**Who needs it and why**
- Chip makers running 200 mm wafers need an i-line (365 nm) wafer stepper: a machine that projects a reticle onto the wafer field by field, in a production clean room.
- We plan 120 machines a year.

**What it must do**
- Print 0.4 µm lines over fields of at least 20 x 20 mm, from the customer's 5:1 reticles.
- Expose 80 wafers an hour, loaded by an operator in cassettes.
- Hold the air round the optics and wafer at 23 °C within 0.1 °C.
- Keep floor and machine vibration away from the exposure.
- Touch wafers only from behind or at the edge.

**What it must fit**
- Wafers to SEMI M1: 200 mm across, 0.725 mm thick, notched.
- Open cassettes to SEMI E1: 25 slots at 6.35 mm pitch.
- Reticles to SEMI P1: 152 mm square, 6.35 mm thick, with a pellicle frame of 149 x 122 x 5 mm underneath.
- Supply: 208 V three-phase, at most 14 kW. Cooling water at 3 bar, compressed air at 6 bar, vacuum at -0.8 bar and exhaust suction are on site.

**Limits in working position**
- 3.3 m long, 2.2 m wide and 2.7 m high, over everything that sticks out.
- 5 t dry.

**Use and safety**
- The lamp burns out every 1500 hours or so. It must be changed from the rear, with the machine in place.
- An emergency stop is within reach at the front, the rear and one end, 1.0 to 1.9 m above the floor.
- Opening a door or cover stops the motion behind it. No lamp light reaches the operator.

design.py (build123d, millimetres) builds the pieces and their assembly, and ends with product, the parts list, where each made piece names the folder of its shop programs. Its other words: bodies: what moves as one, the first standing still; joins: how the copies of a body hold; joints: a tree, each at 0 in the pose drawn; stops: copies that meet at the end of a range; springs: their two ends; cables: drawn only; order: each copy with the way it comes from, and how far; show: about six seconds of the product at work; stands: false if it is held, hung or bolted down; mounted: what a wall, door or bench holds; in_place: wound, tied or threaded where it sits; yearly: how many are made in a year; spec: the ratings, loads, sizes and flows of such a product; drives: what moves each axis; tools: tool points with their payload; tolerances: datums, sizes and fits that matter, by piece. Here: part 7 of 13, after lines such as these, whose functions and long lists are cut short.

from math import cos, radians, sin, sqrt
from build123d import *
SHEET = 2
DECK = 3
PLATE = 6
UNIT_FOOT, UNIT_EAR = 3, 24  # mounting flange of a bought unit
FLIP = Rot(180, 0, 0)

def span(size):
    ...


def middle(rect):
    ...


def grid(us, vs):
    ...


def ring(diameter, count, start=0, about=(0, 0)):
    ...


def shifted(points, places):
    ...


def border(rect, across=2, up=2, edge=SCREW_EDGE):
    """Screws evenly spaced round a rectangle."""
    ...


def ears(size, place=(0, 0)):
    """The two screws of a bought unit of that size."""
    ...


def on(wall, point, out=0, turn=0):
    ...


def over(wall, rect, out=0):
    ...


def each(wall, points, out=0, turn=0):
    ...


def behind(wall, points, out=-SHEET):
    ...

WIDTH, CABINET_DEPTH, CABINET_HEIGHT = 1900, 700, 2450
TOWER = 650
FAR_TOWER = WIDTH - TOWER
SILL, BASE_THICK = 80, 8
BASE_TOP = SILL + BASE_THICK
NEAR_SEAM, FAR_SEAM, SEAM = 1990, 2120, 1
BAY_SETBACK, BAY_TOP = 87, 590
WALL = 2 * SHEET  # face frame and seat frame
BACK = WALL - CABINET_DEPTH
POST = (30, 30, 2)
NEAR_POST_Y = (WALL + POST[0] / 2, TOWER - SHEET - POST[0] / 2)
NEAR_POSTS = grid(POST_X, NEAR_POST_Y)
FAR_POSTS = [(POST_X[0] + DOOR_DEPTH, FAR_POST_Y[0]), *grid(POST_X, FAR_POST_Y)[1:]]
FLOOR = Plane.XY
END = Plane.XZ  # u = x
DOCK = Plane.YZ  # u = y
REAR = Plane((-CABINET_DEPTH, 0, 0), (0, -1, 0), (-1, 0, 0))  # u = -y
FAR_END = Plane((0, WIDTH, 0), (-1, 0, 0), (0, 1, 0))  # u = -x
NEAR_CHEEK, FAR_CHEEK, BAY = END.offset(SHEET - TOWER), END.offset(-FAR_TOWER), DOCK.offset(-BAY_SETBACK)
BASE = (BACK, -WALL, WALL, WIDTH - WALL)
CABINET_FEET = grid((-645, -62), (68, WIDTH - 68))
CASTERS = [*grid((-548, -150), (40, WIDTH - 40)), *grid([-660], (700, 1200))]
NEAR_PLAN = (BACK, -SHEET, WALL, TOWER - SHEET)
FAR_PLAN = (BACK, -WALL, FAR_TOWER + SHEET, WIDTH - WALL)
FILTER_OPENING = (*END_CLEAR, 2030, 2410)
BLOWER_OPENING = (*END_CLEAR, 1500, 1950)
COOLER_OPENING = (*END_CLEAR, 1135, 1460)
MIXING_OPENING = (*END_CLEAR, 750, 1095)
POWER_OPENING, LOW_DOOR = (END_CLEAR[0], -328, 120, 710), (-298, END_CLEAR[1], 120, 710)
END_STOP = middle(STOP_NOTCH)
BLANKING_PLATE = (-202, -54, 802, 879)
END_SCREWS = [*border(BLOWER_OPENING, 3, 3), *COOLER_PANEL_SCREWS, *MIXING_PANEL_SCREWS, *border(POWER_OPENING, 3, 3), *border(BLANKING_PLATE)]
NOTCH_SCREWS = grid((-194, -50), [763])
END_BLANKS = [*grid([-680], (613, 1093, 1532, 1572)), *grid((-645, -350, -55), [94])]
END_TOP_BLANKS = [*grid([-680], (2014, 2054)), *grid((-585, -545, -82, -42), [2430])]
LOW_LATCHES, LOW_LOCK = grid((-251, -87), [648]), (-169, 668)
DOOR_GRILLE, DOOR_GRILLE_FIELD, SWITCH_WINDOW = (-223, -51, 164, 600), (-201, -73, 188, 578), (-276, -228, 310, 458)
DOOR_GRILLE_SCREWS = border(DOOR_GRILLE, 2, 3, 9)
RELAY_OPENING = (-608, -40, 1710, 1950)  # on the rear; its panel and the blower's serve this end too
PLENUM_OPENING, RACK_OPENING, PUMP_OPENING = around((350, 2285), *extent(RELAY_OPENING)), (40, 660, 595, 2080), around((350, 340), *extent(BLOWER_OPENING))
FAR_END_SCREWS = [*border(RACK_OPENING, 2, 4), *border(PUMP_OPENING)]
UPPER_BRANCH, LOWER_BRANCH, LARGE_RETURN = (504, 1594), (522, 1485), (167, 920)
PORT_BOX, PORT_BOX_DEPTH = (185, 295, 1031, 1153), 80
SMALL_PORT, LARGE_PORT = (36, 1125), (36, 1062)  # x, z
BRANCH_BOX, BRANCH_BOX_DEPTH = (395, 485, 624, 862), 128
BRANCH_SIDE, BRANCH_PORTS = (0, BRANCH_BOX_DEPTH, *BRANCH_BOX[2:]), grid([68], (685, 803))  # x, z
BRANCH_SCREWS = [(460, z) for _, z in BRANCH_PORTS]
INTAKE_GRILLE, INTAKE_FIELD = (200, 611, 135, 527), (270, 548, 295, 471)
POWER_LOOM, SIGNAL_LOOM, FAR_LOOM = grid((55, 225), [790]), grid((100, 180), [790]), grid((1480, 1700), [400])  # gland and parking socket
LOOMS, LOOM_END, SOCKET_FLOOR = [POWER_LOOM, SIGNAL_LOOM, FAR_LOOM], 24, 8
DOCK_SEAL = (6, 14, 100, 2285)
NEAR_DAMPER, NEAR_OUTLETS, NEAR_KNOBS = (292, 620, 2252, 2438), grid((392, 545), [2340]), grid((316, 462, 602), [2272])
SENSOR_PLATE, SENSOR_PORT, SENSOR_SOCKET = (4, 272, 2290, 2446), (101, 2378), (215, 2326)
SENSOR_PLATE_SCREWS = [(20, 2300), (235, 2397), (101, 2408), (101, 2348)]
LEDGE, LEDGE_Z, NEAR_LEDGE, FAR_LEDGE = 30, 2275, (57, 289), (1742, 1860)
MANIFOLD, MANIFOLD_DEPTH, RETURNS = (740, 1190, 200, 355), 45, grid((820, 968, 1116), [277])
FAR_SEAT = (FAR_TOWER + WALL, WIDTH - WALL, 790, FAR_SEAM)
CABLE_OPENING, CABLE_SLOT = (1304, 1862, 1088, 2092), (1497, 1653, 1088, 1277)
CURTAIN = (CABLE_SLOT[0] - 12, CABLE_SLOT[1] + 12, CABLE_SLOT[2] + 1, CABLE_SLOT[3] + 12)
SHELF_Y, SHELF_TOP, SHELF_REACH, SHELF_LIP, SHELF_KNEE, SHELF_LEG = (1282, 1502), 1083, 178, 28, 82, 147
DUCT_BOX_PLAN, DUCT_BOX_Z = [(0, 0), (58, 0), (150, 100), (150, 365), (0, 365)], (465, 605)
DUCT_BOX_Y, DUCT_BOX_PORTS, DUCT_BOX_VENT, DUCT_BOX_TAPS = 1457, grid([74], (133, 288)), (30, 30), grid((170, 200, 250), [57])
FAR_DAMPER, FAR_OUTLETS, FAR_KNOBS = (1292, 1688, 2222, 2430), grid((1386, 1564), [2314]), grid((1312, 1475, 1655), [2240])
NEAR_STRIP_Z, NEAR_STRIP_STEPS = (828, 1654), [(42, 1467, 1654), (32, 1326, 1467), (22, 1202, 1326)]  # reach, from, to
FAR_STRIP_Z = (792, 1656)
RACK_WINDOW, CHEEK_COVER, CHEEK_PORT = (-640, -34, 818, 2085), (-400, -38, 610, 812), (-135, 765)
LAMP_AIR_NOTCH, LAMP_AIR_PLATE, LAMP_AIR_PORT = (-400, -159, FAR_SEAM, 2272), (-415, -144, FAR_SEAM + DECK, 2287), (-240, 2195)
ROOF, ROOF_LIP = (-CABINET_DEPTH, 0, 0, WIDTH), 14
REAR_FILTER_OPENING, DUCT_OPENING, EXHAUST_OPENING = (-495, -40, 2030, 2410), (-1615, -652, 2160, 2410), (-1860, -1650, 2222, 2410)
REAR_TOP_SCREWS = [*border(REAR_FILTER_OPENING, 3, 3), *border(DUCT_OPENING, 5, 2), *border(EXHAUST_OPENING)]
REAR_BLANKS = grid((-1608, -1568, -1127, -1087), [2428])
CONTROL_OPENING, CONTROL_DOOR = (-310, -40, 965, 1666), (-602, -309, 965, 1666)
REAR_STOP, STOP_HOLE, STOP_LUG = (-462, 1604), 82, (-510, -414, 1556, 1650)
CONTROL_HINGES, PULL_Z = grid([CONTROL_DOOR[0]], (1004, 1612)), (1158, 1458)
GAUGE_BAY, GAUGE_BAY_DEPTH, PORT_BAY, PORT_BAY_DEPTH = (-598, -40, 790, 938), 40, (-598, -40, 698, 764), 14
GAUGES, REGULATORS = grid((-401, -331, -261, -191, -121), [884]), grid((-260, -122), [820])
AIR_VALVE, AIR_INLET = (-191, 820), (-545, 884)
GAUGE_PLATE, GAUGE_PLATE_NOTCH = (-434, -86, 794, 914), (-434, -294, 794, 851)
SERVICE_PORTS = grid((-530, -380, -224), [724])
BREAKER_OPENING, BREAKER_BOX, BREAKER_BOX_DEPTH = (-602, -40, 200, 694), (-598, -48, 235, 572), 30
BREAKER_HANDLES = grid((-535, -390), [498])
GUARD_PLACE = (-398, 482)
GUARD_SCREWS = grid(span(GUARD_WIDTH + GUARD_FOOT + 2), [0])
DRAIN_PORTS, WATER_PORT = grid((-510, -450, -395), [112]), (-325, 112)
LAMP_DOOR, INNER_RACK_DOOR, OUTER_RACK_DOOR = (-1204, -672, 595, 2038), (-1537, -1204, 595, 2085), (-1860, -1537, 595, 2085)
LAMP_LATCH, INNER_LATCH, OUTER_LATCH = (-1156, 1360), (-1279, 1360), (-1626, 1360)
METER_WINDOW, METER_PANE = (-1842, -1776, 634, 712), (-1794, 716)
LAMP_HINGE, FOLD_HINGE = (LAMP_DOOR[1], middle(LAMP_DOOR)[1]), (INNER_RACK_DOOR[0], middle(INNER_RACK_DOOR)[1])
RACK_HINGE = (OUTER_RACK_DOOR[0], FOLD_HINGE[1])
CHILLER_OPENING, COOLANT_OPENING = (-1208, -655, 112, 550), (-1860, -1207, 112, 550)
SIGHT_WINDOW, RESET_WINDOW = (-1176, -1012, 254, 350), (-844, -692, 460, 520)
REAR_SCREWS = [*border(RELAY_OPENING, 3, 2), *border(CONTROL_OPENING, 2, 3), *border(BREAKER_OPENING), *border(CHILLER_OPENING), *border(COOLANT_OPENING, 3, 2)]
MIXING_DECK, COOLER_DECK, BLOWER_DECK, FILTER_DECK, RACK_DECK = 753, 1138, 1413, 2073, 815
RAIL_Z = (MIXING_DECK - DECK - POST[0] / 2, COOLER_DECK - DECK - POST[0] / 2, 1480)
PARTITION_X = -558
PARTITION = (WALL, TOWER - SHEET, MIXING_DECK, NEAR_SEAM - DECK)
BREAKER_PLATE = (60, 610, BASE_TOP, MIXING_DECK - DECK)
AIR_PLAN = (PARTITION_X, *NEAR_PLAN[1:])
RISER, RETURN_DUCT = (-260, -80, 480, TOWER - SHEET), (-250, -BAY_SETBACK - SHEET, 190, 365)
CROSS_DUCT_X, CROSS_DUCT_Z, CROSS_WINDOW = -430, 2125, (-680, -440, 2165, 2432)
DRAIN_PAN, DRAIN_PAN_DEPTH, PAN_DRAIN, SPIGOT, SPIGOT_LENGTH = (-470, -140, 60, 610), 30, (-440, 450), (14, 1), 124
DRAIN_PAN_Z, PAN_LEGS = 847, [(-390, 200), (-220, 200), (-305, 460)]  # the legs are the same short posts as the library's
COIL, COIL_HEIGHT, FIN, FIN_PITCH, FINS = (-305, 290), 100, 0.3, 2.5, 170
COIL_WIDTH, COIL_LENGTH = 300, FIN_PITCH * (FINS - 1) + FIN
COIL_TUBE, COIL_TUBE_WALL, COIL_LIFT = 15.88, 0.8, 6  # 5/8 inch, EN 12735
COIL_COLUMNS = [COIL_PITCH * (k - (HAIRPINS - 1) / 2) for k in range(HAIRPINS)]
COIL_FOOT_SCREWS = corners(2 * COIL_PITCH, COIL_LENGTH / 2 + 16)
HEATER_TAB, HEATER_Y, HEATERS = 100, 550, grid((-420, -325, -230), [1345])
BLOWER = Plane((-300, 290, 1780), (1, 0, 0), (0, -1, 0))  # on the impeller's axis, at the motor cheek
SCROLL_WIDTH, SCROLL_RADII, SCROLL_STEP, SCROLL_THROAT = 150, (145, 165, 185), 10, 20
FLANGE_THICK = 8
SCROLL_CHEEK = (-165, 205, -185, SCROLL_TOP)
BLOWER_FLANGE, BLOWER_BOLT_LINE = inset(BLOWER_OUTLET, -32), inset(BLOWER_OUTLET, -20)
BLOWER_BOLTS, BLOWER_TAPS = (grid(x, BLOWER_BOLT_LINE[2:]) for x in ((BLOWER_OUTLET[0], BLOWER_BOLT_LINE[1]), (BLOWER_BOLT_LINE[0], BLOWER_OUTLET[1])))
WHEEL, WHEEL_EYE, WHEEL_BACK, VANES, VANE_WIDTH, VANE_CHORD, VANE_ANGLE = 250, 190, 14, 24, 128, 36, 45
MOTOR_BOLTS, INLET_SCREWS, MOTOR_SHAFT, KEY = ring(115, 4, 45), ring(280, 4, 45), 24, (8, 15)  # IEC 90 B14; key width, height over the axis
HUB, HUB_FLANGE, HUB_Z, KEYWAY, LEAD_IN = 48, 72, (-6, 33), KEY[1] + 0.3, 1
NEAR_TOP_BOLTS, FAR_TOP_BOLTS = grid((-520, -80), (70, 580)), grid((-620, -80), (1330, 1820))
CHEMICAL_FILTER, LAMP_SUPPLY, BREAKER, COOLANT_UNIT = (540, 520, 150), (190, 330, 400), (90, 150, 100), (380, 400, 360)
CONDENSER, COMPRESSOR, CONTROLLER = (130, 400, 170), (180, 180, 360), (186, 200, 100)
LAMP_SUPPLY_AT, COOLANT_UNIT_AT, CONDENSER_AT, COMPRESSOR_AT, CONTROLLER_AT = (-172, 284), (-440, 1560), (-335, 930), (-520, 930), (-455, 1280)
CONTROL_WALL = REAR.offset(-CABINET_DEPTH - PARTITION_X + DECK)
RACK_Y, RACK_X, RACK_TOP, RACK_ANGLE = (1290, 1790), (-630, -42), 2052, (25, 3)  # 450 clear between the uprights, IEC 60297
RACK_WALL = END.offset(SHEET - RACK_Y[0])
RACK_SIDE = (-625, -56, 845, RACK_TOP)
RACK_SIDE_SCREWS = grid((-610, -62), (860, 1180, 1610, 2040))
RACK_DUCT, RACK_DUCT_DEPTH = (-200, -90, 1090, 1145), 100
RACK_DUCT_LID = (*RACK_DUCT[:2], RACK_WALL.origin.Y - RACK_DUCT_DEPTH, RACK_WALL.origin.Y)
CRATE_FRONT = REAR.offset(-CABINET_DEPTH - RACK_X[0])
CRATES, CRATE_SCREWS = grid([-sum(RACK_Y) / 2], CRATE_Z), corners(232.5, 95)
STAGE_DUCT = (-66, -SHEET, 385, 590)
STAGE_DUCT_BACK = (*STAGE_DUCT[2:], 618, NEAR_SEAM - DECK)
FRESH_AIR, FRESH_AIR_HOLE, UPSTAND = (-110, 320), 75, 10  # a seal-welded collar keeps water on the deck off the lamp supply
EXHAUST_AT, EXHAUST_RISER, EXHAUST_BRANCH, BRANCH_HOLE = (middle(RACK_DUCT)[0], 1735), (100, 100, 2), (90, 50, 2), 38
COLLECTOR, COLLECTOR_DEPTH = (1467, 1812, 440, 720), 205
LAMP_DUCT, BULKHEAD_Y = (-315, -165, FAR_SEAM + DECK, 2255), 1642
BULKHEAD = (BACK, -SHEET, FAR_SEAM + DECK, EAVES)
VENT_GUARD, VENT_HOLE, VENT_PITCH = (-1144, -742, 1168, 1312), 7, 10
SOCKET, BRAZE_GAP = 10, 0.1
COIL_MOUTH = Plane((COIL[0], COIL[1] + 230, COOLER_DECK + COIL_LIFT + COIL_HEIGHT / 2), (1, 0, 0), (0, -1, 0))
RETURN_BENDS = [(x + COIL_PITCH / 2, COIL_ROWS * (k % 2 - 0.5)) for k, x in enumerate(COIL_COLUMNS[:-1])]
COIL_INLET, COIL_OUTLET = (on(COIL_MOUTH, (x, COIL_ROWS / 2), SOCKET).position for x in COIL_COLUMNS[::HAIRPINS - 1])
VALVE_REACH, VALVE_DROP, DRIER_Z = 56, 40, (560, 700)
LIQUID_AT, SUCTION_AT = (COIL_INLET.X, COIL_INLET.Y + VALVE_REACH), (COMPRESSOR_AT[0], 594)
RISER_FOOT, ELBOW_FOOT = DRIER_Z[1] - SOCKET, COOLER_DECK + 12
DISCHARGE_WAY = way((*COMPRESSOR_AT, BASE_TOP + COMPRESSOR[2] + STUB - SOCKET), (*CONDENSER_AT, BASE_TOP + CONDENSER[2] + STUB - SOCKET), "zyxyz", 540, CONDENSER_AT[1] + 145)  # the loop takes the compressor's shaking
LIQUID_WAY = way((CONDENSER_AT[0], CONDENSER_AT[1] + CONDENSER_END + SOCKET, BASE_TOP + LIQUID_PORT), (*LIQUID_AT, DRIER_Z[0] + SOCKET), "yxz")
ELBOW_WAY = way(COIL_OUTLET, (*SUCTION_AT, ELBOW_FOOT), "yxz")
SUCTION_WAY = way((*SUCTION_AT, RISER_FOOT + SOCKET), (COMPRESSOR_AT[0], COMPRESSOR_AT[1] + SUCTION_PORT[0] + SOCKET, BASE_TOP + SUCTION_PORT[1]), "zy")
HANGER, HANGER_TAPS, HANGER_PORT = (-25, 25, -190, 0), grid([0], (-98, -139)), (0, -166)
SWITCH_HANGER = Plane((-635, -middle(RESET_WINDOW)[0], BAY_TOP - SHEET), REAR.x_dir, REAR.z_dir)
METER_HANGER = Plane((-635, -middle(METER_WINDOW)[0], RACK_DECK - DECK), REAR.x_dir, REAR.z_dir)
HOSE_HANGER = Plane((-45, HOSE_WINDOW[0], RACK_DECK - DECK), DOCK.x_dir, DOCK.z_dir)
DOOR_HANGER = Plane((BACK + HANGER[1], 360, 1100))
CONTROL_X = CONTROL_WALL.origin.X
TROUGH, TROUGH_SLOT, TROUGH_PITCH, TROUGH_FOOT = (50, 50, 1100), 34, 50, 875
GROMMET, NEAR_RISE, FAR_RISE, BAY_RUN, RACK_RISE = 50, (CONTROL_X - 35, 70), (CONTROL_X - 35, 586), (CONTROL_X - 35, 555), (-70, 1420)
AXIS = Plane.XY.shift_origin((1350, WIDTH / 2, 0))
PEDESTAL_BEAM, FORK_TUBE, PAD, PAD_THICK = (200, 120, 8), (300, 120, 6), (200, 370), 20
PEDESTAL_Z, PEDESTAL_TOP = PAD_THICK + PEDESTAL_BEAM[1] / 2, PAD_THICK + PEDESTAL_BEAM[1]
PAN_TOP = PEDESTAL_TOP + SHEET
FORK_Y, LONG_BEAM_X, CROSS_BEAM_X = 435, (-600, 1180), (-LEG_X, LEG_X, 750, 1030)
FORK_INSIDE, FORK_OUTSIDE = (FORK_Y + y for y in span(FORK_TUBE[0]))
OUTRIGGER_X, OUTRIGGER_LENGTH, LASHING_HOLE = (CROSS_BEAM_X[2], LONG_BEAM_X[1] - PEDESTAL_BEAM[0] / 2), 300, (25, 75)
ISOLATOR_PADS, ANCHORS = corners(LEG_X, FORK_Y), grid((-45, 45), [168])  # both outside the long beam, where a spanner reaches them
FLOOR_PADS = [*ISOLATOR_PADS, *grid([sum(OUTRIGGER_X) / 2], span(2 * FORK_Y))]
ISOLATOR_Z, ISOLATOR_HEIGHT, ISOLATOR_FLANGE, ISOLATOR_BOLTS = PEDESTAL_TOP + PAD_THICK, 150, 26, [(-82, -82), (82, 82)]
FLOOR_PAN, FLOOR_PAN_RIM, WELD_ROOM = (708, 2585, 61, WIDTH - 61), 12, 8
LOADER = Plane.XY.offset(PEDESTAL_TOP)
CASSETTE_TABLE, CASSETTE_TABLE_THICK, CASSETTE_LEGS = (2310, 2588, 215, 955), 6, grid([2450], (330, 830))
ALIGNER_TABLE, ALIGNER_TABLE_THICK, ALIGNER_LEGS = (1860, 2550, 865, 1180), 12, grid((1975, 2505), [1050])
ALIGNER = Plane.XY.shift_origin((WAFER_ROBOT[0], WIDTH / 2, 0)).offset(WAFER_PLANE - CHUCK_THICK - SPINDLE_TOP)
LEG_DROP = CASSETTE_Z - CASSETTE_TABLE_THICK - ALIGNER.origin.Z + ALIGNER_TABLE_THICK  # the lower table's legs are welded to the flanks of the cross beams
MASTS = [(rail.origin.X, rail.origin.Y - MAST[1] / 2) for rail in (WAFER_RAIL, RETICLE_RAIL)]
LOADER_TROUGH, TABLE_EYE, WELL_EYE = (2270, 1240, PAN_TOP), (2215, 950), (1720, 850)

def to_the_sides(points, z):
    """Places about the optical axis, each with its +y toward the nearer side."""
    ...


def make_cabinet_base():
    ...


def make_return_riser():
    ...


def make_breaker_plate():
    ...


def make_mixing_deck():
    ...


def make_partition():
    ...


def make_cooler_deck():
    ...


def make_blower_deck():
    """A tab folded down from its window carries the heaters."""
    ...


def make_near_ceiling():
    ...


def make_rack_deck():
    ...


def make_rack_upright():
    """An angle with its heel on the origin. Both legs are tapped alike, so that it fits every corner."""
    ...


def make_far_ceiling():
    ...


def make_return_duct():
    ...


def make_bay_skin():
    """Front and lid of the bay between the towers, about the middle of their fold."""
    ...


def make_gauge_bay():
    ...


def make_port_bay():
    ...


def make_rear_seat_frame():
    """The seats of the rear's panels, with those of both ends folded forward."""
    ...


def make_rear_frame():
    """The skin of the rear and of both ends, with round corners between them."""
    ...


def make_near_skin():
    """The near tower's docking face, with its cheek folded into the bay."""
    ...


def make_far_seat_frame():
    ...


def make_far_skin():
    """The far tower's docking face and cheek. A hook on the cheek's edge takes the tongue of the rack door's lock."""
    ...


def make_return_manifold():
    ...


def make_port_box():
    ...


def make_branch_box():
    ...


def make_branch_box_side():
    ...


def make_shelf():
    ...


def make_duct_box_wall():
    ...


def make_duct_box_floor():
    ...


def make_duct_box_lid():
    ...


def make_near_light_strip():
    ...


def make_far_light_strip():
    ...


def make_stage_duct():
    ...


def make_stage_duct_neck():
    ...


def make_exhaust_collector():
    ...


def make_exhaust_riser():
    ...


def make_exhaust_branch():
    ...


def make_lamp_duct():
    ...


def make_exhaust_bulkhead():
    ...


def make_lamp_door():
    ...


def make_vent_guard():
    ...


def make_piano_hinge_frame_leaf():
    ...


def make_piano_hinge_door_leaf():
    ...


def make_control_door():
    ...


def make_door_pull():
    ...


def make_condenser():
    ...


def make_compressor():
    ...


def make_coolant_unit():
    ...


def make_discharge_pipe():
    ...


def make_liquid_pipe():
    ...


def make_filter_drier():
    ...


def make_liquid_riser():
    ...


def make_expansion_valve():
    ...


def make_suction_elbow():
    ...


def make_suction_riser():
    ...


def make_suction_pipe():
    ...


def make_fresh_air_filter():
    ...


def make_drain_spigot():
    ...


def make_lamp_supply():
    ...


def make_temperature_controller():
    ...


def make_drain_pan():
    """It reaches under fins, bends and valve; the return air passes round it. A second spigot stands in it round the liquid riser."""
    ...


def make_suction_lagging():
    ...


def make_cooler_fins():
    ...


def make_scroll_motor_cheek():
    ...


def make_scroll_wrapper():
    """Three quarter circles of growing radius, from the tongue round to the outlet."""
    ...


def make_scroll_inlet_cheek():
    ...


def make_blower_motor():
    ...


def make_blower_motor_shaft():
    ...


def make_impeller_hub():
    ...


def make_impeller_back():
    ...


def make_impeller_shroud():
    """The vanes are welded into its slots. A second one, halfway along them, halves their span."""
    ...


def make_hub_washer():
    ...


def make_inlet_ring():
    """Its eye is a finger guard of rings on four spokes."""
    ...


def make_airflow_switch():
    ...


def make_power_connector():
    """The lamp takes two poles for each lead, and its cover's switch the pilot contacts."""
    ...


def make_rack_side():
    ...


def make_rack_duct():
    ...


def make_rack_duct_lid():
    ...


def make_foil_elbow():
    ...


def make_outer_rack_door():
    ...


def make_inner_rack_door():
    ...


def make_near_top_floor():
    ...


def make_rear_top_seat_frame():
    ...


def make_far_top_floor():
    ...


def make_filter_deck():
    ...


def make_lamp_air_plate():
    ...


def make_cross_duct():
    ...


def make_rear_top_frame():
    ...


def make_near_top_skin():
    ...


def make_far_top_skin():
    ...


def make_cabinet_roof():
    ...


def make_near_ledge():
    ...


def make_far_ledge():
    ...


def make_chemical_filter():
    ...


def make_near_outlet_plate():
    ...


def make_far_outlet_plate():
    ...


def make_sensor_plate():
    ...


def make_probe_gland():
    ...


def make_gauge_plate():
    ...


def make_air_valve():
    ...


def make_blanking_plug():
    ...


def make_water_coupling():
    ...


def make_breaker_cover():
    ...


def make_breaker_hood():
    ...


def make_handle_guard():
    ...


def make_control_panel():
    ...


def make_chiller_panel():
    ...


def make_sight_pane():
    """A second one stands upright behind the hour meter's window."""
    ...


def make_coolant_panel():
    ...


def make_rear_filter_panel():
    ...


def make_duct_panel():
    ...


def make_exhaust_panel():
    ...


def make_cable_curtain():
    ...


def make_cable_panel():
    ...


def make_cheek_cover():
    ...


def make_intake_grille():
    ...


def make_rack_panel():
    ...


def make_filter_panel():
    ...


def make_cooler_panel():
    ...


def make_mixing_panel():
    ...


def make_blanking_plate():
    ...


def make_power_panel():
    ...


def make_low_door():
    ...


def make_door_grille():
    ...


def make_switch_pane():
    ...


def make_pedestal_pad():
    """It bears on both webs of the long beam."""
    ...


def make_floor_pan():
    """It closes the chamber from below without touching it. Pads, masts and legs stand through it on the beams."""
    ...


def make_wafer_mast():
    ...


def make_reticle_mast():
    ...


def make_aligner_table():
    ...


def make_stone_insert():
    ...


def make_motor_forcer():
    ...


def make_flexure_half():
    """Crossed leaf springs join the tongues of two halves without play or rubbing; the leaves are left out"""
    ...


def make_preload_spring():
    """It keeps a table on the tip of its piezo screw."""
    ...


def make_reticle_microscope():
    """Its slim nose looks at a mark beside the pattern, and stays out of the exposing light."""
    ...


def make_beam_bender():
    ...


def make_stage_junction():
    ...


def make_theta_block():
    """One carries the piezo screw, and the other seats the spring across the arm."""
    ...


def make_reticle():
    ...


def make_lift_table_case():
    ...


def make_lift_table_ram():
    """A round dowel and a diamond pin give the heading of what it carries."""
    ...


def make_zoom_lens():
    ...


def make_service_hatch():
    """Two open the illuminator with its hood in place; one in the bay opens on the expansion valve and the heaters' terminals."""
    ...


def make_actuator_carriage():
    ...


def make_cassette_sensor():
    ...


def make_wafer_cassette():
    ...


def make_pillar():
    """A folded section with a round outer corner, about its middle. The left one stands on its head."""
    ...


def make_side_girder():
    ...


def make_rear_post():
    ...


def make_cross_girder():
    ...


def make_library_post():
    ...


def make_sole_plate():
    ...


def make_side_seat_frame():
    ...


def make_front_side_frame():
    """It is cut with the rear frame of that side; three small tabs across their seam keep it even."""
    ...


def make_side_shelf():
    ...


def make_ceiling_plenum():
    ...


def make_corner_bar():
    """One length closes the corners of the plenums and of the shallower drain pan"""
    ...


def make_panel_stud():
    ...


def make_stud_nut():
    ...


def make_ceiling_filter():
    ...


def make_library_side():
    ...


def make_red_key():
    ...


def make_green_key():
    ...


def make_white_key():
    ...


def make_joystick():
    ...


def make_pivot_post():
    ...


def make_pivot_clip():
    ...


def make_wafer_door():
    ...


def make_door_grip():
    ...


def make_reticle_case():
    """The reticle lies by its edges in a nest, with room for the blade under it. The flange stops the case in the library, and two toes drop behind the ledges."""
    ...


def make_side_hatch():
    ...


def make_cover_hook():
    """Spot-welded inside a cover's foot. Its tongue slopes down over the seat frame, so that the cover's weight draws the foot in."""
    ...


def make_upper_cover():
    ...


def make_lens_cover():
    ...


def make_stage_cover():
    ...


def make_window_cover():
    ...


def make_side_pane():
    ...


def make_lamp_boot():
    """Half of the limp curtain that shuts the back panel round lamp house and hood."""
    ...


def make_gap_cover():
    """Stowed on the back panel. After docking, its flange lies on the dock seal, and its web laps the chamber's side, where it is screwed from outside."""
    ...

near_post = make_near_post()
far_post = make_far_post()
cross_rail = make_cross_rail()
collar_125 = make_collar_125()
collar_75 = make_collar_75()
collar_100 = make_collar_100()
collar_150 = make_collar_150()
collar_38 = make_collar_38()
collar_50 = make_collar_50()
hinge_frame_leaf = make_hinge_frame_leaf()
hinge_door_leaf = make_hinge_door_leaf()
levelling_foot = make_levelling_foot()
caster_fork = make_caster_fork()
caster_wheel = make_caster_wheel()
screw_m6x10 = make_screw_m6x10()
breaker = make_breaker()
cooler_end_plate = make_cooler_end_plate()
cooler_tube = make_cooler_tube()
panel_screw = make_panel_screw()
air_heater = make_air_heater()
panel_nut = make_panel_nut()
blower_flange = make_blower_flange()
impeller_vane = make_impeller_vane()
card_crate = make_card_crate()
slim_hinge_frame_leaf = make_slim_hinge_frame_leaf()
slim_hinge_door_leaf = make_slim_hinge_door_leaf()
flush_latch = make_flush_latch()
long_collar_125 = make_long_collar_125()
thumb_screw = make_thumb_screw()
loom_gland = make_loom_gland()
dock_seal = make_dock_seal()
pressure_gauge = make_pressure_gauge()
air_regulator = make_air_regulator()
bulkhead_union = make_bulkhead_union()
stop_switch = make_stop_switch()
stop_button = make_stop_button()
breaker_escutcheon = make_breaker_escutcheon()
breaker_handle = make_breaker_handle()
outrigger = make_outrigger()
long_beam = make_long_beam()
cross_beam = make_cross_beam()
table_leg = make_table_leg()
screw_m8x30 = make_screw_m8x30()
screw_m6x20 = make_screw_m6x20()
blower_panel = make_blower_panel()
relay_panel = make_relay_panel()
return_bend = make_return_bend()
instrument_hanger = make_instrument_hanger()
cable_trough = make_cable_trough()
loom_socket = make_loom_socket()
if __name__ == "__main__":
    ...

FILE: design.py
    rack_upright = make_rack_upright()
    side_girder = make_side_girder()
    pedestal_pad = make_pedestal_pad()
    motor_forcer = make_motor_forcer()
    actuator_carriage = make_actuator_carriage()
    sole_plate = make_sole_plate()
    beam_bender = make_beam_bender()
    stage_junction = make_stage_junction()
    power_connector = make_power_connector()
    stone_insert = make_stone_insert()
    cassette_sensor = make_cassette_sensor()
    wafer_cassette = make_wafer_cassette()
    pillar = make_pillar()
    rear_post = make_rear_post()
    cross_girder = make_cross_girder()
    library_post = make_library_post()
    corner_bar = make_corner_bar()
    side_seat_frame = make_side_seat_frame()
    front_side_frame = make_front_side_frame()
    side_shelf = make_side_shelf()
    ceiling_plenum = make_ceiling_plenum()
    panel_stud = make_panel_stud()
    stud_nut = make_stud_nut()
    ceiling_filter = make_ceiling_filter()
    library_side = make_library_side()
    red_key = make_red_key()
    green_key = make_green_key()
    white_key = make_white_key()
    joystick = make_joystick()
    wafer_door = make_wafer_door()
    pivot_post = make_pivot_post()
    pivot_clip = make_pivot_clip()
    door_grip = make_door_grip()
    reticle_case = make_reticle_case()
    side_hatch = make_side_hatch()
    upper_cover = make_upper_cover()
    lens_cover = make_lens_cover()
    stage_cover = make_stage_cover()
    window_cover = make_window_cover()
    side_pane = make_side_pane()
    lamp_boot = make_lamp_boot()
    gap_cover = make_gap_cover()
    service_hatch = make_service_hatch()
    airflow_switch = make_airflow_switch()
    cover_hook = make_cover_hook()
    reticle = make_reticle()
    flexure_half = make_flexure_half()
    preload_spring = make_preload_spring()
    reticle_microscope = make_reticle_microscope()
    lift_table_case = make_lift_table_case()
    lift_table_ram = make_lift_table_ram()
    drain_spigot = make_drain_spigot()
    suction_lagging = make_suction_lagging()
    theta_block = make_theta_block()
    zoom_lens = make_zoom_lens()
    impeller_shroud = make_impeller_shroud()
    probe_gland = make_probe_gland()
    sight_pane = make_sight_pane()

    assembly = Compound(children=[
        over(FLOOR, BASE, BASE_TOP) * make_cabinet_base(),  # Cabinet base-1
        *[place * near_post for place in each(FLOOR, NEAR_POSTS, SILL)],  # Near post
        *[place * far_post for place in each(FLOOR, FAR_POSTS, SILL)],  # Far post
        over(FLOOR, RISER, BASE_TOP) * make_return_riser(),  # Return riser-1
        over(DOCK, BREAKER_PLATE, PARTITION_X) * make_breaker_plate(),  # Breaker plate-1
        *[place * cross_rail for place in each(DOCK, grid(NEAR_POST_Y, RAIL_Z[:1]), BACK + POST[0])],  # Cross rail
        over(FLOOR, NEAR_PLAN, MIXING_DECK) * make_mixing_deck(),  # Mixing deck-1
        over(DOCK, PARTITION, PARTITION_X) * make_partition(),  # Partition-1
        *[place * cross_rail for place in each(DOCK, grid(NEAR_POST_Y, RAIL_Z[1:2]), BACK + POST[0])],  # Cross rail
        over(FLOOR, AIR_PLAN, COOLER_DECK) * make_cooler_deck(),  # Cooler deck-1
        over(FLOOR, AIR_PLAN, BLOWER_DECK) * make_blower_deck(),  # Blower deck-1
        *[place * cross_rail for place in each(DOCK, grid(NEAR_POST_Y, RAIL_Z[2:]), BACK + POST[0])],  # Cross rail
        over(FLOOR, NEAR_PLAN, NEAR_SEAM) * make_near_ceiling(),  # Near ceiling-1
        over(FLOOR, FAR_PLAN, RACK_DECK) * make_rack_deck(),  # Rack deck-1
        *[Pos(RACK_X[i], RACK_Y[k], RACK_DECK) * Rot(0, 0, 90 * turn) * rack_upright for turn, (i, k) in enumerate(((0, 0), (1, 0), (1, 1), (0, 1)))],  # Rack upright
        over(FLOOR, FAR_PLAN, FAR_SEAM) * make_far_ceiling(),  # Far ceiling-1
        over(END, RETURN_DUCT, -FAR_TOWER) * make_return_duct(),  # Return duct-1
        Pos(-BAY_SETBACK, WIDTH / 2, BAY_TOP) * make_bay_skin(),  # Bay skin-1
        over(REAR, PORT_BAY, -PORT_BAY_DEPTH - SHEET) * make_port_bay(),  # Port bay-1
        Pos() * make_rear_seat_frame(),  # Rear seat frame-1
        over(REAR, GAUGE_BAY, -GAUGE_BAY_DEPTH - SHEET) * make_gauge_bay(),  # Gauge bay-1
        Pos() * make_rear_frame(),  # Rear frame-1
        Pos() * make_near_skin(),  # Near skin-1
        over(DOCK, FAR_SEAT, -SHEET) * make_far_seat_frame(),  # Far seat frame-1
        Pos() * make_far_skin(),  # Far skin-1
        over(BAY, MANIFOLD, MANIFOLD_DEPTH) * make_return_manifold(),  # Return manifold-1
        *[place * collar_125 for place in each(BAY, RETURNS, MANIFOLD_DEPTH)],  # Collar 125
        on(DOCK, UPPER_BRANCH) * collar_75,  # Collar 75-1
        on(DOCK, LOWER_BRANCH) * collar_100,  # Collar 100-1
        on(DOCK, LARGE_RETURN) * collar_150,  # Collar 150-1
        over(DOCK, PORT_BOX, PORT_BOX_DEPTH) * make_port_box(),  # Port box-1
        over(DOCK, PORT_BOX, PORT_BOX_DEPTH) * collar_100,  # Collar 100-2
        on(END, SMALL_PORT, -PORT_BOX[0]) * collar_38,  # Collar 38-1
        on(END, LARGE_PORT, -PORT_BOX[0]) * collar_50,  # Collar 50-1
        over(DOCK, BRANCH_BOX, BRANCH_BOX_DEPTH) * make_branch_box(),  # Branch box-1
        over(END, BRANCH_SIDE, WALL - BRANCH_BOX[1]) * make_branch_box_side(),  # Branch box side-1
        *[place * collar_100 for place in behind(END, BRANCH_PORTS, SHEET - BRANCH_BOX[1])],  # Collar 100
        Pos(0, sum(SHELF_Y) / 2, SHELF_TOP) * make_shelf(),  # Shelf-1
        Pos(0, DUCT_BOX_Y, DUCT_BOX_Z[0] + SHEET) * make_duct_box_wall(),  # Duct box wall-1
        Pos(0, DUCT_BOX_Y, DUCT_BOX_Z[0]) * make_duct_box_floor(),  # Duct box floor-1
        Pos(0, DUCT_BOX_Y, DUCT_BOX_Z[1]) * make_duct_box_lid(),  # Duct box lid-1
        *[place * collar_125 for place in each(FLOOR, shifted(DUCT_BOX_PORTS, [(0, DUCT_BOX_Y)]), DUCT_BOX_Z[1])],  # Collar 125
        Pos(0, DUCT_BOX_Y) * on(FLOOR, DUCT_BOX_VENT, DUCT_BOX_Z[1]) * collar_38,  # Collar 38-2
        Pos(0, TOWER, NEAR_STRIP_Z[0]) * make_near_light_strip(),  # Near light strip-1
        Pos(0, FAR_TOWER, FAR_STRIP_Z[0]) * make_far_light_strip(),  # Far light strip-1
        over(DOCK, STAGE_DUCT_BACK, STAGE_DUCT[0]) * Rot(0, 180, 0) * make_stage_duct(),  # Stage duct-1
        over(DOCK, COLLECTOR, -SHEET - COLLECTOR_DEPTH) * Rot(0, 180, 0) * make_exhaust_collector(),  # Exhaust collector-1
        on(FLOOR, EXHAUST_AT, COLLECTOR[3]) * make_exhaust_riser(),  # Exhaust riser-1
        over(RACK_WALL, RACK_DUCT, -SHEET) * FLIP * make_exhaust_branch(),  # Exhaust branch-1
        *[over(wall, HANGER) * instrument_hanger for wall in (SWITCH_HANGER, METER_HANGER, HOSE_HANGER, DOOR_HANGER)],  # Instrument hanger
        *[on(FLOOR, (CONTROL_X, y), TROUGH_FOOT, 90) * cable_trough for _, y in (NEAR_RISE, FAR_RISE)],  # Cable trough
        on(REAR, LAMP_HINGE) * make_piano_hinge_frame_leaf(),  # Piano hinge frame leaf-1
        on(REAR, LAMP_HINGE) * make_piano_hinge_door_leaf(),  # Piano hinge door leaf-1
        over(REAR, LAMP_DOOR) * make_lamp_door(),  # Lamp door-1
        over(REAR, VENT_GUARD, -SHEET) * make_vent_guard(),  # Vent guard-1
        over(REAR, CONTROL_DOOR) * make_control_door(),  # Control door-1
        *[place * hinge_frame_leaf for place in each(REAR, CONTROL_HINGES)],  # Hinge frame leaf
        *[place * hinge_door_leaf for place in each(REAR, CONTROL_HINGES)],  # Hinge door leaf
        on(REAR, (CONTROL_DOOR[1] - WALL, sum(PULL_Z) / 2)) * make_door_pull(),  # Door pull-1
        *[place * levelling_foot for place in each(FLOOR, CABINET_FEET)],  # Levelling foot
        *[place * caster_fork for place in each(FLOOR, CASTERS, SILL)],  # Caster fork
        *[place * caster_wheel for place in each(FLOOR, CASTERS, SILL)],  # Caster wheel
        on(FLOOR, CONDENSER_AT, BASE_TOP) * make_condenser(),  # Condenser-1
        *[place * screw_m6x10 for place in each(FLOOR, ears(CONDENSER, CONDENSER_AT), BASE_TOP + UNIT_FOOT)],  # Screw M6x10
        on(FLOOR, COMPRESSOR_AT, BASE_TOP) * make_compressor(),  # Compressor-1
        on(FLOOR, COOLANT_UNIT_AT, BASE_TOP) * make_coolant_unit(),  # Coolant unit-1
        *[place * screw_m6x10 for place in each(FLOOR, ears(COOLANT_UNIT, COOLANT_UNIT_AT), BASE_TOP + UNIT_FOOT)],  # Screw M6x10
        on(FLOOR, LAMP_SUPPLY_AT, BASE_TOP) * make_lamp_supply(),  # Lamp supply-1
        *[place * screw_m6x10 for place in each(FLOOR, ears(LAMP_SUPPLY, LAMP_SUPPLY_AT), BASE_TOP + UNIT_FOOT)],  # Screw M6x10
        *[place * breaker for place in each(CONTROL_WALL, BREAKER_HANDLES)],  # Breaker
        *[place * screw_m6x10 for place in each(CONTROL_WALL, shifted(ears(BREAKER), BREAKER_HANDLES), UNIT_FOOT)],  # Screw M6x10
        on(CONTROL_WALL, CONTROLLER_AT) * make_temperature_controller(),  # Temperature controller-1
        *[place * screw_m6x10 for place in each(CONTROL_WALL, ears(CONTROLLER, CONTROLLER_AT), UNIT_FOOT)],  # Screw M6x10
        over(FLOOR, DRAIN_PAN, DRAIN_PAN_Z) * make_drain_pan(),  # Drain pan-1
        on(END, (COIL[0], COOLER_DECK + COIL_LIFT), -COIL[1] - COIL_LENGTH / 2) * make_cooler_fins(),  # Cooler fins-1
        *[on(FLOOR, COIL, COOLER_DECK, turn) * Pos(0, COIL_LENGTH / 2) * cooler_end_plate for turn in (0, 180)],  # Cooler end plate

        *[place * cooler_tube for place in each(COIL_MOUTH, grid(COIL_COLUMNS, [0]), 0, 90)],  # Cooler tube
        *[place * return_bend for place in behind(COIL_MOUTH, RETURN_BENDS, SOCKET)],  # Return bend
        on(FLOOR, LIQUID_AT, COIL_INLET.Z) * make_expansion_valve(),  # Expansion valve-1
        on(FLOOR, LIQUID_AT, RISER_FOOT) * make_liquid_riser(),  # Liquid riser-1
        on(FLOOR, LIQUID_AT, DRIER_Z[0]) * make_filter_drier(),  # Filter drier-1
        Pos(LIQUID_WAY[0]) * make_liquid_pipe(),  # Liquid pipe-1
        Pos(ELBOW_WAY[0]) * make_suction_elbow(),  # Suction elbow-1
        on(FLOOR, SUCTION_AT, RISER_FOOT) * make_suction_riser(),  # Suction riser-1
        Pos(SUCTION_WAY[0]) * make_suction_pipe(),  # Suction pipe-1
        Pos(DISCHARGE_WAY[0]) * make_discharge_pipe(),  # Discharge pipe-1
        on(FLOOR, PAN_DRAIN, DRAIN_PAN_Z - SPIGOT_LENGTH) * drain_spigot,  # Drain spigot-1
        on(FLOOR, FRESH_AIR, MIXING_DECK + UPSTAND) * make_fresh_air_filter(),  # Fresh air filter-1
        *[place * panel_screw for place in each(FLOOR, shifted(COIL_FOOT_SCREWS, [COIL]), COOLER_DECK + SHEET)],  # Panel screw
        *[place * air_heater for place in each(END, HEATERS, -HEATER_Y)],  # Air heater
        *[place * panel_nut for place in behind(END, HEATERS, -HEATER_Y - DECK)],  # Panel nut
        over(BLOWER, SCROLL_CHEEK) * make_scroll_motor_cheek(),  # Scroll motor cheek-1
        BLOWER.location * make_scroll_wrapper(),  # Scroll wrapper-1
        over(BLOWER, SCROLL_CHEEK, SCROLL_WIDTH + SHEET) * make_scroll_inlet_cheek(),  # Scroll inlet cheek-1
        over(FLOOR, BLOWER_FLANGE, NEAR_SEAM - DECK) * blower_flange,  # Blower flange-1
        over(FLOOR, BLOWER_FLANGE, NEAR_SEAM + FLANGE_THICK) * Rot(0, 0, 180) * blower_flange,  # Blower flange-2
        on(BLOWER, (0, 0), -PLATE) * make_blower_motor(),  # Blower motor-1
        on(BLOWER, (0, 0), -PLATE) * make_blower_motor_shaft(),  # Blower motor shaft-1
        *[place * screw_m8x30 for place in each(BLOWER, MOTOR_BOLTS)],  # Screw M8x30
        on(BLOWER, (0, 0), WHEEL_BACK) * make_impeller_hub(),  # Impeller hub-1
        on(BLOWER, (0, 0), WHEEL_BACK) * make_impeller_back(),  # Impeller back-1
        *[on(BLOWER, point, WHEEL_BACK + SHEET, 360 * k / VANES - VANE_ANGLE) * impeller_vane for k, point in enumerate(ring((WHEEL + WHEEL_EYE) / 2, VANES))],  # Impeller vane
        *[on(BLOWER, (0, 0), WHEEL_BACK + out) * impeller_shroud for out in (VANE_WIDTH, VANE_WIDTH / 2)],  # Impeller shroud
        on(BLOWER, (0, 0), WHEEL_BACK + HUB_Z[1]) * make_hub_washer(),  # Hub washer-1
        on(BLOWER, (0, 0), WHEEL_BACK + HUB_Z[1] + DECK) * screw_m8x30,  # Screw M8x30-5
        on(BLOWER, (0, 0), SCROLL_WIDTH + SHEET) * make_inlet_ring(),  # Inlet ring-1
        *[place * panel_screw for place in each(BLOWER, INLET_SCREWS, SCROLL_WIDTH + WALL)],  # Panel screw
        *[place * screw_m6x20 for place in behind(FLOOR, BLOWER_BOLTS, NEAR_SEAM - DECK - FLANGE_THICK)],  # Screw M6x20
        over(RACK_WALL, RACK_SIDE) * make_rack_side(),  # Rack side-1
        over(RACK_WALL, RACK_DUCT, RACK_DUCT_DEPTH) * make_rack_duct(),  # Rack duct-1
        over(FLOOR, RACK_DUCT_LID, RACK_DUCT[3] - SHEET) * make_rack_duct_lid(),  # Rack duct lid-1
        *[place * panel_screw for place in each(RACK_WALL, RACK_SIDE_SCREWS)],  # Panel screw
        over(FLOOR, RACK_DUCT_LID, RACK_DUCT[3] - SHEET) * make_foil_elbow(),  # Foil elbow-1
        *[place * card_crate for place in each(CRATE_FRONT, CRATES)],  # Card crate
        *[place * screw_m6x10 for place in each(CRATE_FRONT, shifted(CRATE_SCREWS, CRATES), UNIT_FOOT)],  # Screw M6x10
        over(REAR, OUTER_RACK_DOOR) * make_outer_rack_door(),  # Outer rack door-1
        on(REAR, RACK_HINGE) * slim_hinge_frame_leaf,  # Slim hinge frame leaf-1
        on(REAR, RACK_HINGE) * slim_hinge_door_leaf,  # Slim hinge door leaf-1
        on(REAR, FOLD_HINGE) * slim_hinge_frame_leaf,  # Slim hinge frame leaf-2
        on(REAR, FOLD_HINGE) * slim_hinge_door_leaf,  # Slim hinge door leaf-2
        over(REAR, INNER_RACK_DOOR) * make_inner_rack_door(),  # Inner rack door-1
        on(REAR, INNER_LATCH) * flush_latch,  # Flush latch-1
        on(REAR, OUTER_LATCH) * flush_latch,  # Flush latch-2
        on(REAR, METER_PANE, -SHEET, 90) * sight_pane,  # Sight pane-1
        over(FLOOR, NEAR_PLAN, NEAR_SEAM + DECK) * make_near_top_floor(),  # Near top floor-1
        Pos() * make_rear_top_seat_frame(),  # Rear top seat frame-1
        over(FLOOR, FAR_PLAN, FAR_SEAM + DECK) * make_far_top_floor(),  # Far top floor-1
        over(FLOOR, NEAR_PLAN, FILTER_DECK) * make_filter_deck(),  # Filter deck-1
        over(FAR_CHEEK, LAMP_AIR_PLATE, -SHEET) * make_lamp_air_plate(),  # Lamp air plate-1
        on(FAR_CHEEK, (CROSS_DUCT_X, CROSS_DUCT_Z)) * make_cross_duct(),  # Cross duct-1
        over(FLOOR, STAGE_DUCT, NEAR_SEAM + DECK) * make_stage_duct_neck(),  # Stage duct neck-1
        over(END, LAMP_DUCT, -BULKHEAD_Y) * make_lamp_duct(),  # Lamp duct-1
        over(END, BULKHEAD, -BULKHEAD_Y) * make_exhaust_bulkhead(),  # Exhaust bulkhead-1
        Pos() * make_rear_top_frame(),  # Rear top frame-1
        Pos() * make_near_top_skin(),  # Near top skin-1
        Pos() * make_far_top_skin(),  # Far top skin-1
        over(FLOOR, ROOF, CABINET_HEIGHT) * make_cabinet_roof(),  # Cabinet roof-1
        on(END, (0, LEDGE_Z), -NEAR_LEDGE[1]) * make_near_ledge(),  # Near ledge-1
        on(END, (0, LEDGE_Z), -FAR_LEDGE[1]) * make_far_ledge(),  # Far ledge-1
        *[place * screw_m6x10 for place in behind(FLOOR, NEAR_TOP_BOLTS, NEAR_SEAM - DECK)],  # Screw M6x10
        *[place * screw_m6x10 for place in behind(FLOOR, FAR_TOP_BOLTS, FAR_SEAM - DECK)],  # Screw M6x10
        over(FLOOR, NEAR_PLAN, FILTER_DECK) * make_chemical_filter(),  # Chemical filter-1
        *[place * screw_m6x10 for place in each(FLOOR, ears(CHEMICAL_FILTER, middle(NEAR_PLAN)), FILTER_DECK + UNIT_FOOT)],  # Screw M6x10
        over(DOCK, NEAR_DAMPER, SHEET) * make_near_outlet_plate(),  # Near outlet plate-1
        *[place * long_collar_125 for place in each(DOCK, NEAR_OUTLETS, SHEET)],  # Long collar 125
        over(DOCK, FAR_DAMPER, SHEET) * make_far_outlet_plate(),  # Far outlet plate-1
        *[place * collar_150 for place in each(DOCK, FAR_OUTLETS, SHEET)],  # Collar 150
        *[place * thumb_screw for place in each(DOCK, NEAR_KNOBS + FAR_KNOBS, SHEET)],  # Thumb screw
        over(DOCK, SENSOR_PLATE, SHEET) * make_sensor_plate(),  # Sensor plate-1
        *[place * panel_screw for place in each(DOCK, SENSOR_PLATE_SCREWS, SHEET)],  # Panel screw
        on(DOCK, SENSOR_PORT, SHEET) * probe_gland,  # Probe gland-1
        *[place * panel_nut for place in behind(DOCK, [SENSOR_PORT, SENSOR_SOCKET])],  # Panel nut
        *[place * panel_screw for place in each(DOCK, BRANCH_SCREWS, BRANCH_BOX_DEPTH)],  # Panel screw
        *[place * loom_gland for place in each(DOCK, [gland for gland, _ in LOOMS])],  # Loom gland
        *[place * loom_socket for place in each(DOCK, [socket for _, socket in LOOMS])],  # Loom socket
        *[place * panel_nut for place in behind(DOCK, POWER_LOOM + SIGNAL_LOOM + FAR_LOOM)],  # Panel nut
        over(DOCK, DOCK_SEAL, SHEET) * dock_seal,  # Dock seal-1
        Pos(0, WIDTH - 2 * middle(DOCK_SEAL)[0]) * over(DOCK, DOCK_SEAL, SHEET) * dock_seal,  # Dock seal-2
        over(REAR, GAUGE_PLATE, SHEET - GAUGE_BAY_DEPTH) * make_gauge_plate(),  # Gauge plate-1
        *[place * pressure_gauge for place in each(REAR, GAUGES, SHEET - GAUGE_BAY_DEPTH)],  # Pressure gauge
        *[place * air_regulator for place in each(REAR, REGULATORS, SHEET - GAUGE_BAY_DEPTH)],  # Air regulator
        on(REAR, AIR_VALVE, SHEET - GAUGE_BAY_DEPTH) * make_air_valve(),  # Air valve-1
        on(REAR, AIR_INLET, -GAUGE_BAY_DEPTH) * bulkhead_union,  # Bulkhead union-1
        *[place * panel_nut for place in behind(REAR, [*GAUGES, *REGULATORS, AIR_VALVE, AIR_INLET], -GAUGE_BAY_DEPTH - SHEET)],  # Panel nut
        *[place * bulkhead_union for place in each(REAR, SERVICE_PORTS[:2], -PORT_BAY_DEPTH)],  # Bulkhead union
        on(REAR, SERVICE_PORTS[2], -PORT_BAY_DEPTH) * make_blanking_plug(),  # Blanking plug-1
        *[place * panel_nut for place in behind(REAR, SERVICE_PORTS, -PORT_BAY_DEPTH - SHEET)],  # Panel nut
        *[place * bulkhead_union for place in each(REAR, DRAIN_PORTS)],  # Bulkhead union
        on(REAR, WATER_PORT) * make_water_coupling(),  # Water coupling-1
        *[place * panel_nut for place in behind(REAR, [*DRAIN_PORTS, WATER_PORT], -WALL)],  # Panel nut
        on(END, END_STOP, -SHEET) * stop_switch,  # Stop switch-1
        on(END, END_STOP, -SHEET) * stop_button,  # Stop button-1
        on(END, END_STOP, -WALL) * FLIP * panel_nut,  # Panel nut
        on(REAR, REAR_STOP, -SHEET) * stop_switch,  # Stop switch-2
        on(REAR, REAR_STOP, -SHEET) * stop_button,  # Stop button-2
        on(REAR, REAR_STOP, -WALL) * FLIP * panel_nut,  # Panel nut
        on(REAR, LAMP_LATCH) * flush_latch,  # Flush latch-3
        over(REAR, BREAKER_OPENING) * make_breaker_cover(),  # Breaker cover-1
        over(REAR, BREAKER_BOX, BREAKER_BOX_DEPTH) * make_breaker_hood(),  # Breaker hood-1
        *[place * breaker_escutcheon for place in each(REAR, BREAKER_HANDLES, BREAKER_BOX_DEPTH)],  # Breaker escutcheon
        on(REAR, BREAKER_HANDLES[0], BREAKER_BOX_DEPTH) * breaker_handle,  # Breaker handle-1
        on(REAR, BREAKER_HANDLES[1], BREAKER_BOX_DEPTH) * breaker_handle,  # Breaker handle-2
        *[place * panel_nut for place in behind(REAR, BREAKER_HANDLES, BREAKER_BOX_DEPTH - SHEET)],  # Panel nut
        on(REAR, GUARD_PLACE, BREAKER_BOX_DEPTH) * make_handle_guard(),  # Handle guard-1
        *[place * panel_screw for place in each(REAR, shifted(GUARD_SCREWS, [GUARD_PLACE]), BREAKER_BOX_DEPTH + SHEET)],  # Panel screw
        over(REAR, RELAY_OPENING) * relay_panel,  # Relay panel-1
        over(REAR, CONTROL_OPENING) * make_control_panel(),  # Control panel-1
        over(REAR, CHILLER_OPENING) * make_chiller_panel(),  # Chiller panel-1
        over(REAR, SIGHT_WINDOW, -SHEET) * sight_pane,  # Sight pane-2
        over(REAR, COOLANT_OPENING) * make_coolant_panel(),  # Coolant panel-1
        *[place * panel_screw for place in each(REAR, REAR_SCREWS)],  # Panel screw
        over(REAR, REAR_FILTER_OPENING) * make_rear_filter_panel(),  # Rear filter panel-1
        over(REAR, DUCT_OPENING) * make_duct_panel(),  # Duct panel-1
        over(REAR, EXHAUST_OPENING) * make_exhaust_panel(),  # Exhaust panel-1
        over(REAR, EXHAUST_OPENING) * collar_150,  # Collar 150-4
        *[place * panel_screw for place in each(REAR, REAR_TOP_SCREWS)],  # Panel screw
        *[place * panel_screw for place in each(REAR, REAR_BLANKS)],  # Panel screw
        over(DOCK, CABLE_OPENING) * make_cable_panel(),  # Cable panel-1
        over(DOCK, CURTAIN, -SHEET) * make_cable_curtain(),  # Cable curtain-1
        *[place * panel_screw for place in each(DOCK, border(CABLE_OPENING, 2, 6))],  # Panel screw
        over(FAR_CHEEK, CHEEK_COVER, SHEET) * make_cheek_cover(),  # Cheek cover-1
        on(FAR_CHEEK, CHEEK_PORT, SHEET) * collar_50,  # Collar 50-2
        *[place * panel_screw for place in each(FAR_CHEEK, border(CHEEK_COVER), SHEET)],  # Panel screw
        over(DOCK, INTAKE_GRILLE, SHEET) * make_intake_grille(),  # Intake grille-1
        *[place * panel_screw for place in each(DOCK, border(INTAKE_GRILLE, 3, 3), SHEET)],  # Panel screw
        over(FAR_END, PLENUM_OPENING) * relay_panel,  # Relay panel-2
        over(FAR_END, RACK_OPENING) * make_rack_panel(),  # Rack panel-1
        over(FAR_END, PUMP_OPENING) * blower_panel,  # Blower panel-2
        *[place * panel_screw for place in each(FAR_END, FAR_END_SCREWS + border(PLENUM_OPENING))],  # Panel screw
        over(END, FILTER_OPENING) * make_filter_panel(),  # Filter panel-1
        over(END, BLOWER_OPENING) * blower_panel,  # Blower panel-1
        over(END, COOLER_OPENING) * make_cooler_panel(),  # Cooler panel-1
        over(END, MIXING_OPENING) * make_mixing_panel(),  # Mixing panel-1
        over(END, BLANKING_PLATE) * make_blanking_plate(),  # Blanking plate-1
        over(END, POWER_OPENING) * make_power_panel(),  # Power panel-1
        *[place * panel_screw for place in each(END, END_SCREWS + border(FILTER_OPENING, 3, 3))],  # Panel screw
        *[place * panel_screw for place in each(END, NOTCH_SCREWS, -SHEET)],  # Panel screw
        *[place * panel_screw for place in each(END, END_BLANKS + END_TOP_BLANKS)],  # Panel screw
        over(END, LOW_DOOR) * make_low_door(),  # Low door-1
        over(END, DOOR_GRILLE, SHEET) * make_door_grille(),  # Door grille-1
        *[place * panel_screw for place in each(END, DOOR_GRILLE_SCREWS, SHEET)],  # Panel screw
        over(END, SWITCH_WINDOW, -SHEET) * make_switch_pane(),  # Switch pane-1
        *[place * flush_latch for place in each(END, LOW_LATCHES)],  # Flush latch
        *[place * Rot(90, 180, 0) * outrigger for place in to_the_sides(grid(OUTRIGGER_X, span(2 * FORK_OUTSIDE)), PEDESTAL_Z)],  # Outrigger
        *[on(AXIS, (LONG_BEAM_X[0], y), PEDESTAL_Z) * DOCK.location * long_beam for y in (-FORK_Y, FORK_Y)],  # Long beam
        *[on(AXIS, (x, FORK_INSIDE), PEDESTAL_Z) * END.location * cross_beam for x in CROSS_BEAM_X],  # Cross beam
        *[place * pedestal_pad for place in to_the_sides(FLOOR_PADS, PAD_THICK)],  # Pedestal pad
        *[place * pedestal_pad for place in to_the_sides(ISOLATOR_PADS, ISOLATOR_Z)],  # Pedestal pad
        over(FLOOR, FLOOR_PAN, PAN_TOP) * make_floor_pan(),  # Floor pan-1
        Pos(LOADER_TROUGH) * END.location * cable_trough,  # Cable trough-3
        on(LOADER, MASTS[0]) * make_wafer_mast(),  # Wafer mast-1
        on(LOADER, MASTS[1]) * make_reticle_mast(),  # Reticle mast-1
        over(FLOOR, ALIGNER_TABLE, ALIGNER.origin.Z) * make_aligner_table(),  # Aligner table-1
        *[place * table_leg for place in each(LOADER, CASSETTE_LEGS) + each(LOADER, ALIGNER_LEGS, -LEG_DROP)],  # Table leg
